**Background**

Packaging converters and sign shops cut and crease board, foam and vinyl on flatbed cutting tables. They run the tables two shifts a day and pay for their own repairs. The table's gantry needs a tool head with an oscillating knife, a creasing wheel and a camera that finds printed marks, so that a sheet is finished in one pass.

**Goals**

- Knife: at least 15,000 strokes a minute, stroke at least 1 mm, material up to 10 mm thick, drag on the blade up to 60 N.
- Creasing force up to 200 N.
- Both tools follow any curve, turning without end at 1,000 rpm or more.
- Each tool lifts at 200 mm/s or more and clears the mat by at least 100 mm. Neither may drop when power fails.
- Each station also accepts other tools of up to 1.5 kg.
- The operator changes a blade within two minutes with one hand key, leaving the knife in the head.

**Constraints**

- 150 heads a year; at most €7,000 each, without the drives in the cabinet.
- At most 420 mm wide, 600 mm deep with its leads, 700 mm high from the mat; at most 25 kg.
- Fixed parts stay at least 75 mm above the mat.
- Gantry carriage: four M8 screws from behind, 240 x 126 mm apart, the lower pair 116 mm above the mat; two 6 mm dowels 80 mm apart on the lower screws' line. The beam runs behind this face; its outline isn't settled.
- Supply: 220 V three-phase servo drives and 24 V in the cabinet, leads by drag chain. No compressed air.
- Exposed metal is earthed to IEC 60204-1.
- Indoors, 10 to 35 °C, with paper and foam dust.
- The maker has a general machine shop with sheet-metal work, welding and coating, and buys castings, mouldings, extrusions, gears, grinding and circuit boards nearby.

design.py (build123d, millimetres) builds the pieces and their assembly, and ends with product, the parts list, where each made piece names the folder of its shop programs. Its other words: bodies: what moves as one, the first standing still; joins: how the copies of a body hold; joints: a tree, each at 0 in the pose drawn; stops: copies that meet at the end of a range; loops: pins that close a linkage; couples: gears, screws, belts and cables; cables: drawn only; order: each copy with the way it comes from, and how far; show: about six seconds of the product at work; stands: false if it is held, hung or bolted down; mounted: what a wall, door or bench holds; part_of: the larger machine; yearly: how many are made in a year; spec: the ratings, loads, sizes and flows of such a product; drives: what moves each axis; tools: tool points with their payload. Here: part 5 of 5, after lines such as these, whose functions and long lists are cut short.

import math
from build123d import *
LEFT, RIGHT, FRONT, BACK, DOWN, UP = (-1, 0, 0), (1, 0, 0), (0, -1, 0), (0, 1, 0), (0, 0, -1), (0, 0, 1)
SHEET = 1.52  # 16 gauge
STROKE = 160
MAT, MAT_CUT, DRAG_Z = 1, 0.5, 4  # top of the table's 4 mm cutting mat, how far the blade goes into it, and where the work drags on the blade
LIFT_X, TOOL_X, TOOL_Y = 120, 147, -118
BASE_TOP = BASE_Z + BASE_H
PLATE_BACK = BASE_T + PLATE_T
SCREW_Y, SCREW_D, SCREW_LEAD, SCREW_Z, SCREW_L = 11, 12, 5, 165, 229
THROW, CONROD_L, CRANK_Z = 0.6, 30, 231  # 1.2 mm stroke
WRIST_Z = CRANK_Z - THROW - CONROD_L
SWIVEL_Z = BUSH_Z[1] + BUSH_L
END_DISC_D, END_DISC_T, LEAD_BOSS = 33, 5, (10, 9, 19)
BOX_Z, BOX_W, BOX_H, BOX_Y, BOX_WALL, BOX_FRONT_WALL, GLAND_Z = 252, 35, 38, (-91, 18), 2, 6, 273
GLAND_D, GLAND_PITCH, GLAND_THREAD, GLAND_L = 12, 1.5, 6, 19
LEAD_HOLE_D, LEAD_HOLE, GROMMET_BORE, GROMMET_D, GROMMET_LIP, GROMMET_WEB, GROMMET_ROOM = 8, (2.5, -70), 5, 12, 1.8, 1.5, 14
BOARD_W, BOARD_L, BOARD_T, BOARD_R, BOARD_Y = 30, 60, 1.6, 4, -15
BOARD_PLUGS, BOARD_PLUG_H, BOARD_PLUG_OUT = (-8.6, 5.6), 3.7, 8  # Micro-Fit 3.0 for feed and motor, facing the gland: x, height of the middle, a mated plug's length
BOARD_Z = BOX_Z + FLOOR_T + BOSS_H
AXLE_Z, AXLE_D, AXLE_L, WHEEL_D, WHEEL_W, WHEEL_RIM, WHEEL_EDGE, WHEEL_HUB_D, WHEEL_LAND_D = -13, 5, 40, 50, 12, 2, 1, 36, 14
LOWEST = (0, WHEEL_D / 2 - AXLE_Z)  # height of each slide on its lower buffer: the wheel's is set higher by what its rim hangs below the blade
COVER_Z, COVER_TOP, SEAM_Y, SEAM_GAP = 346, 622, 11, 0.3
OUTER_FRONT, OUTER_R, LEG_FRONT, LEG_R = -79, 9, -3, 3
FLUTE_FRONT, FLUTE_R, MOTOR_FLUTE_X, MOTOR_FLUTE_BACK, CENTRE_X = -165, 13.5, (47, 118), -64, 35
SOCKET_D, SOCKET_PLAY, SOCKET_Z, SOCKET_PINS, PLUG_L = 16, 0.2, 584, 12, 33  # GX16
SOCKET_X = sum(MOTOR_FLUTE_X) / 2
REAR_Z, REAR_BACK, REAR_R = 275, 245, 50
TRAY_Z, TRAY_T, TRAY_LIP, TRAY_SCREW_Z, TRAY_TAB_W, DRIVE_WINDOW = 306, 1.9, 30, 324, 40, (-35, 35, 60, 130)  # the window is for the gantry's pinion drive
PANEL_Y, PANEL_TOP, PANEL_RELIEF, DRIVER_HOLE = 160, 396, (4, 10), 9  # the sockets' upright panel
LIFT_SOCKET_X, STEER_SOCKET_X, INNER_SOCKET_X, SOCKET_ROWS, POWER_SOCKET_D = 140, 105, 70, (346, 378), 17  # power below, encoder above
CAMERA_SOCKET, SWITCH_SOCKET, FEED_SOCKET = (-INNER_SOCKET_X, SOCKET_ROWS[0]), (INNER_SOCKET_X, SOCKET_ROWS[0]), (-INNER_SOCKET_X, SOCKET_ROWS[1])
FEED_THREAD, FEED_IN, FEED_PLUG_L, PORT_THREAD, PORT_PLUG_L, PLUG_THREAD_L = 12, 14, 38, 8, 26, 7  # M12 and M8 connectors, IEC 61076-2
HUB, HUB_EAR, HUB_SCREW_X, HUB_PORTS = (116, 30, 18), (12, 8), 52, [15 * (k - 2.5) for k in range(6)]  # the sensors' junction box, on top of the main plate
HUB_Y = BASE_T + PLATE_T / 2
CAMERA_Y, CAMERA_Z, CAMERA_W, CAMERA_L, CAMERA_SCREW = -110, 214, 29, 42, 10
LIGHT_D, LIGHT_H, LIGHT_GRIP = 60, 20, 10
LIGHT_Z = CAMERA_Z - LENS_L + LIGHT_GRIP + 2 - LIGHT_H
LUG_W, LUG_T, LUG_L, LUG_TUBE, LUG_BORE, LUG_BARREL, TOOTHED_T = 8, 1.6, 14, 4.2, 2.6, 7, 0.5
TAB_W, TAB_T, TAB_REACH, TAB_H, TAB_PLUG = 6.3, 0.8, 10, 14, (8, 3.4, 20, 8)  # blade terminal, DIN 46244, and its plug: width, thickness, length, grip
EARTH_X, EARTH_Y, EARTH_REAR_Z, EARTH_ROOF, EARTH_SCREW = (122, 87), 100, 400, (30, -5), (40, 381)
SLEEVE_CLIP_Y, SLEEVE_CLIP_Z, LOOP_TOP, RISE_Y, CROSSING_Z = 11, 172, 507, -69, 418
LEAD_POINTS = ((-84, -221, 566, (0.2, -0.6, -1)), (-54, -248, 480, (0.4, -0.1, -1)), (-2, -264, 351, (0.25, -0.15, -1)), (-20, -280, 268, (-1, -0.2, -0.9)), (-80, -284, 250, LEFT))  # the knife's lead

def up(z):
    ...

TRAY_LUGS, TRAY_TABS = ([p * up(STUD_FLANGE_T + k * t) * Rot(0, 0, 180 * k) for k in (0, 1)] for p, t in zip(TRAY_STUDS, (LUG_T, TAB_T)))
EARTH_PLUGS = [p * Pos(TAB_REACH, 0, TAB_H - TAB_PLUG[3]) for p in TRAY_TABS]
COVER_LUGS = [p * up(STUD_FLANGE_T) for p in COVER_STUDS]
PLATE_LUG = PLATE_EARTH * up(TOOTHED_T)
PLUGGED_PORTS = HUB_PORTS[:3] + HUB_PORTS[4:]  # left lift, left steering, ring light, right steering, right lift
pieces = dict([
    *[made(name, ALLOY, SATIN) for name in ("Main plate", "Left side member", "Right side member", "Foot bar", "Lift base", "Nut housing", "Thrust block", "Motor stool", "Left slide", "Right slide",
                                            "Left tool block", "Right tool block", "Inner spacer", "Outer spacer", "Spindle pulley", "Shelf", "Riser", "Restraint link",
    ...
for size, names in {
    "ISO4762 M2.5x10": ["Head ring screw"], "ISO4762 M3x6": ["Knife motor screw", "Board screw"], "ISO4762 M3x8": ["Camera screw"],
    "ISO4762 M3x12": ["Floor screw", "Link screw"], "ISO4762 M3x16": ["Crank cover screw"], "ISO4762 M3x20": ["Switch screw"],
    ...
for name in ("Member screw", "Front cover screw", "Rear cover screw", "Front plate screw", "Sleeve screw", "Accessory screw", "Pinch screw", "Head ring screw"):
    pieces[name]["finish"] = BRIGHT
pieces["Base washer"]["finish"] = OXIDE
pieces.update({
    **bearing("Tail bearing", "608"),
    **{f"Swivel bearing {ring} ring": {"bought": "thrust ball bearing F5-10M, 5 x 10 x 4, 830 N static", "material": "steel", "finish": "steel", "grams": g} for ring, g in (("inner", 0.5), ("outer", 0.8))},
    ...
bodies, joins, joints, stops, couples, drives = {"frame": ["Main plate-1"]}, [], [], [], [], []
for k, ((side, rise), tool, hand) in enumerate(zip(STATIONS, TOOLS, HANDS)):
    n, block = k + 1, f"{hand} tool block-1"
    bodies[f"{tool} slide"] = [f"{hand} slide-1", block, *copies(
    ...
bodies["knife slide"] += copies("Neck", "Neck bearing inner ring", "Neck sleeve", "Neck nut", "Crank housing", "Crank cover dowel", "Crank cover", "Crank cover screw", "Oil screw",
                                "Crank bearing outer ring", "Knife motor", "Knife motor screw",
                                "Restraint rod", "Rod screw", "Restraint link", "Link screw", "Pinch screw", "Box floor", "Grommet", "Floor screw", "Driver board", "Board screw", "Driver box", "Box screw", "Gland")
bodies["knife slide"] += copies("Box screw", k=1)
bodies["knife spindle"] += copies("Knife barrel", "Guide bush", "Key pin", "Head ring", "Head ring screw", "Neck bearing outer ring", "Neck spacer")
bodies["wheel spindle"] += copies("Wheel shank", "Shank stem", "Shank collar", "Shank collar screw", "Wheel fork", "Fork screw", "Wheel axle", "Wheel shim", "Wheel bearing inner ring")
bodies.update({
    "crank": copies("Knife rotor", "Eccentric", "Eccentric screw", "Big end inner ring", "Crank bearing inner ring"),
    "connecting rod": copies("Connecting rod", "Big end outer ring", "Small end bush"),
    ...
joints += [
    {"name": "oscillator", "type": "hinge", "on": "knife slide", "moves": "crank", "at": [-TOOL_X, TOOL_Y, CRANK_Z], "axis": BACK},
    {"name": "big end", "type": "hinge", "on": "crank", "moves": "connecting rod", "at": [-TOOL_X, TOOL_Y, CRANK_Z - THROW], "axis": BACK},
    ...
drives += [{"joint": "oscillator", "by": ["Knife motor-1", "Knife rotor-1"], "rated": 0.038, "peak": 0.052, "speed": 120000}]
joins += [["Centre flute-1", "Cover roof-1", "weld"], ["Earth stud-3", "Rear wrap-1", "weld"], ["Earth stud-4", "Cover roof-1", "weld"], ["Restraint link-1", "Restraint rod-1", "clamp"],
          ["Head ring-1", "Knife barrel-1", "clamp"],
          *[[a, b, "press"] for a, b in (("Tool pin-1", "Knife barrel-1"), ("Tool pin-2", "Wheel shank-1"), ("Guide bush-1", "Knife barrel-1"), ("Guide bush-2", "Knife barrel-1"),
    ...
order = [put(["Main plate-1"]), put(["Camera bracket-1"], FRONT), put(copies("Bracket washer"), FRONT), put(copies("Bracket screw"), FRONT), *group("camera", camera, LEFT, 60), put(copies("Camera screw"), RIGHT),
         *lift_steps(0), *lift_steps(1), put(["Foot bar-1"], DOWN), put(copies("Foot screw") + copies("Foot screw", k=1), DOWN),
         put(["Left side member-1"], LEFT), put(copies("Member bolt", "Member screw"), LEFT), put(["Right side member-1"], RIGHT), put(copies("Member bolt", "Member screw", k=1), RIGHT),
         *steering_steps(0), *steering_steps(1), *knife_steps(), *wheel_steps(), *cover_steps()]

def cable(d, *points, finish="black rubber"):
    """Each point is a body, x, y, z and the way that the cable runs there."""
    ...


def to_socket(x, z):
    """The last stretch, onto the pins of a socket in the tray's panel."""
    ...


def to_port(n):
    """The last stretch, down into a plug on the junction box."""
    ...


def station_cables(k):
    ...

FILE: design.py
def lug_end(lug, way):
    """The wire in a lug's tube; it leaves (1) or arrives (-1)."""
    return ("frame", *(lug * Pos(LUG_L, 0, LUG_TUBE / 2)).position, tuple(lug.x_axis.direction * way))


def to_earth_plug(n):
    x, y, z = (EARTH_PLUGS[n] * up(TAB_PLUG[2])).position
    return [("frame", x, y, z + 20, DOWN), ("frame", x, y, z, DOWN)]


def earth_wire(lug, *points):
    return cable(2.5, lug_end(lug, 1), *points, finish="yellow plastic")


def to_header(x):
    """The last stretch, through its plug into a header at the driver board's front edge."""
    edge = TOOL_Y + BOARD_Y - BOARD_L / 2
    return [("knife slide", x - TOOL_X, y, BOARD_Z + BOARD_T + BOARD_PLUG_H, BACK) for y in (edge - BOARD_PLUG_OUT, edge + 5)]


PLUG_END, FEED_END = FLUTE_FRONT + SHEET - 1 - PLUG_L, PANEL_Y - TRAY_T - FEED_IN - FEED_PLUG_L
LEAD_X, LEAD_Y = LEAD_HOLE[0] - TOOL_X, LEAD_HOLE[1] + TOOL_Y

# Supply, all from the machine's cabinet, through the drag chain to the sockets in the tray; no plug fits a socket of another kind:
#   220 V three-phase from four servo amplifiers: lifts 1.7 A (5.1 A peak), steering 1 A (3 A peak); from a power socket a 6 mm or 5 mm lead with earth, and from a 6-pin signal socket a 5 mm encoder lead, to each motor's plugs
#   24 V 0.3 A from each lift amplifier's brake output, in that motor's power lead; the brakes close without it
#   24 V 3.7 A for the knife, from a 20 A supply behind a 10 A fuse: feed socket and plug, knife socket, 6 mm outside lead, and the driver board, which has a 5 A fuse
#       and limits the motor to 5 A; a 4.5 mm lead with phases and Hall signals goes on to the motor
#   24 V 0.5 A for the camera (8-pin socket), and for ring light and four home switches (7-pin socket, junction box, 3 mm leads with M8 plugs, to the controller's inputs)
#   earth from the power sockets to a stud on the tray and on to the main plate; each cover's earth lead ends in a latching plug on the tray's second stud
# The machine's two-channel emergency stop takes the amplifiers' torque enable and the knife's 24 V away; the head has no stop button and no fan.
cables = [
    cable(6, ("frame", -SOCKET_X, PLUG_END, SOCKET_Z, FRONT), *[("frame", *point) for point in LEAD_POINTS],
          ("knife slide", -TOOL_X + 20, TOOL_Y + BOX_Y[0] - 60, GLAND_Z - 14, (-1, 0.8, 0.3)), ("knife slide", -TOOL_X, TOOL_Y + BOX_Y[0] - GLAND_L, GLAND_Z, BACK),
          ("knife slide", -TOOL_X, TOOL_Y + BOX_Y[0] + GLAND_THREAD, GLAND_Z, BACK), *to_header(BOARD_PLUGS[0])),
    cable(4.5, ("knife slide", LEAD_X, LEAD_Y, CRANK_Z + LEAD_BOSS[2], UP), ("knife slide", LEAD_X, LEAD_Y, BOX_Z + GROMMET_WEB, UP), *to_header(BOARD_PLUGS[1])),
    cable(6, ("frame", -SOCKET_X, FLUTE_FRONT + SHEET + SOCKET_PINS, SOCKET_Z, BACK), ("frame", -SOCKET_X + 5, OUTER_FRONT, COVER_TOP - 20, BACK),
          ("frame", FEED_SOCKET[0], SCREW_Y, COVER_TOP - 20, BACK), ("frame", FEED_SOCKET[0], FEED_END - 35, LOOP_TOP, DOWN),
          ("frame", FEED_SOCKET[0], FEED_END - 35, FEED_SOCKET[1] + 35, DOWN), ("frame", FEED_SOCKET[0], FEED_END, FEED_SOCKET[1], BACK)),
    *station_cables(0), *station_cables(1),
    cable(6, ("frame", 0, CAMERA_Y, CAMERA_Z + CAMERA_L + 16, UP), ("frame", 0, 0, CAMERA_SOCKET[1] + 8, BACK), ("frame", -HUB_SCREW_X, PLATE_BACK + 5, CAMERA_SOCKET[1] + 8, (-0.6, 1, 0)), *to_socket(*CAMERA_SOCKET)),
    cable(3, ("frame", -LIGHT_D / 2 + 7, CAMERA_Y, LIGHT_Z + LIGHT_H, UP), ("frame", -LIGHT_D / 2 + 7, CAMERA_Y + 10, REAR_Z, UP), ("frame", PLUGGED_PORTS[2], SCREW_Y, CROSSING_Z + 42, BACK), *to_port(2)),
    cable(5, ("frame", HUB_PORTS[-1], HUB_Y + HUB[1] / 2, BASE_TOP + HUB[2] / 2, BACK), *to_socket(*SWITCH_SOCKET)),
    earth_wire(TRAY_LUGS[1], *to_socket(STEER_SOCKET_X + 4, SOCKET_ROWS[0] - 4)),
    earth_wire(PLATE_LUG, ("frame", EARTH_SCREW[0] + 20, PLATE_BACK + 14, TRAY_Z + 36, (1, 0.3, -0.8)), ("frame", EARTH_X[0] - 15, PLATE_BACK + 18, TRAY_Z + 8, RIGHT), lug_end(TRAY_LUGS[0], -1)),
    earth_wire(COVER_LUGS[0], ("frame", EARTH_X[1], REAR_BACK - 20, EARTH_REAR_Z - 35, FRONT), ("frame", EARTH_X[1], REAR_BACK - 40, EARTH_REAR_Z, UP),
               ("frame", EARTH_X[1], PANEL_Y, COVER_TOP - 50, FRONT), *to_earth_plug(1)),  # a service loop
    earth_wire(COVER_LUGS[1], ("frame", EARTH_ROOF[0] + 20, PLATE_BACK + 20, COVER_TOP - 50, (0.3, 0.3, -1)), *to_earth_plug(0)),
]

product = {
    "name": "Flatbed cutter tool head with oscillating knife, creasing wheel and camera",
    "yearly": 150,
    "pieces": pieces,
    "bodies": bodies,
    "joins": joins,
    "joints": joints,
    "stops": stops,
    "loops": [{"between": ["connecting rod", "piston"], "at": [-TOOL_X, TOOL_Y, WRIST_Z], "axis": BACK},
              {"between": ["piston", "blade"], "at": [-TOOL_X, TOOL_Y, SWIVEL_Z], "axis": UP}],
    "couples": couples,
    "drives": drives,
    "tools": [{"on": "Blade-1", "at": [-TOOL_X, TOOL_Y, 0], "payload_kg": 1.5}, {"on": "Wheel fork-1", "at": [TOOL_X, TOOL_Y, AXLE_Z + STROKE], "payload_kg": 1.5}],
    "cables": cables,
    "order": order,
    "show": [
        {"move": {"oscillator": 1440, "knife lift": MAT - MAT_CUT, "knife steering": 90}, "seconds": 1.2, "steady": True},
        {"move": {"oscillator": 2880, "knife steering": 270}, "seconds": 1.2, "steady": True},
        {"move": {"knife lift": STROKE, "wheel lift": MAT + LOWEST[1] - STROKE, "knife steering": 360}, "seconds": 1.3},
        {"move": {"wheel steering": 180, "wheel axle": 720}, "seconds": 1.4},
        {"move": {"knife lift": MAT - MAT_CUT, "wheel lift": 0, "wheel steering": 360}, "seconds": 1.3},
    ],
    "stands": False,
    "mounted": ["Main plate-1"],
    "part_of": "flatbed digital cutting table",
    "spec": {"grams": 25000,
             "volts": 220,
             "loads": [{"on": "Creasing wheel-1", "newtons": 200, "way": UP, "at": [TOOL_X, TOOL_Y, AXLE_Z - WHEEL_D / 2 + STROKE]},
                       {"on": "Blade-1", "newtons": 60, "way": RIGHT, "at": [-TOOL_X, TOOL_Y, DRAG_Z]}]},
}
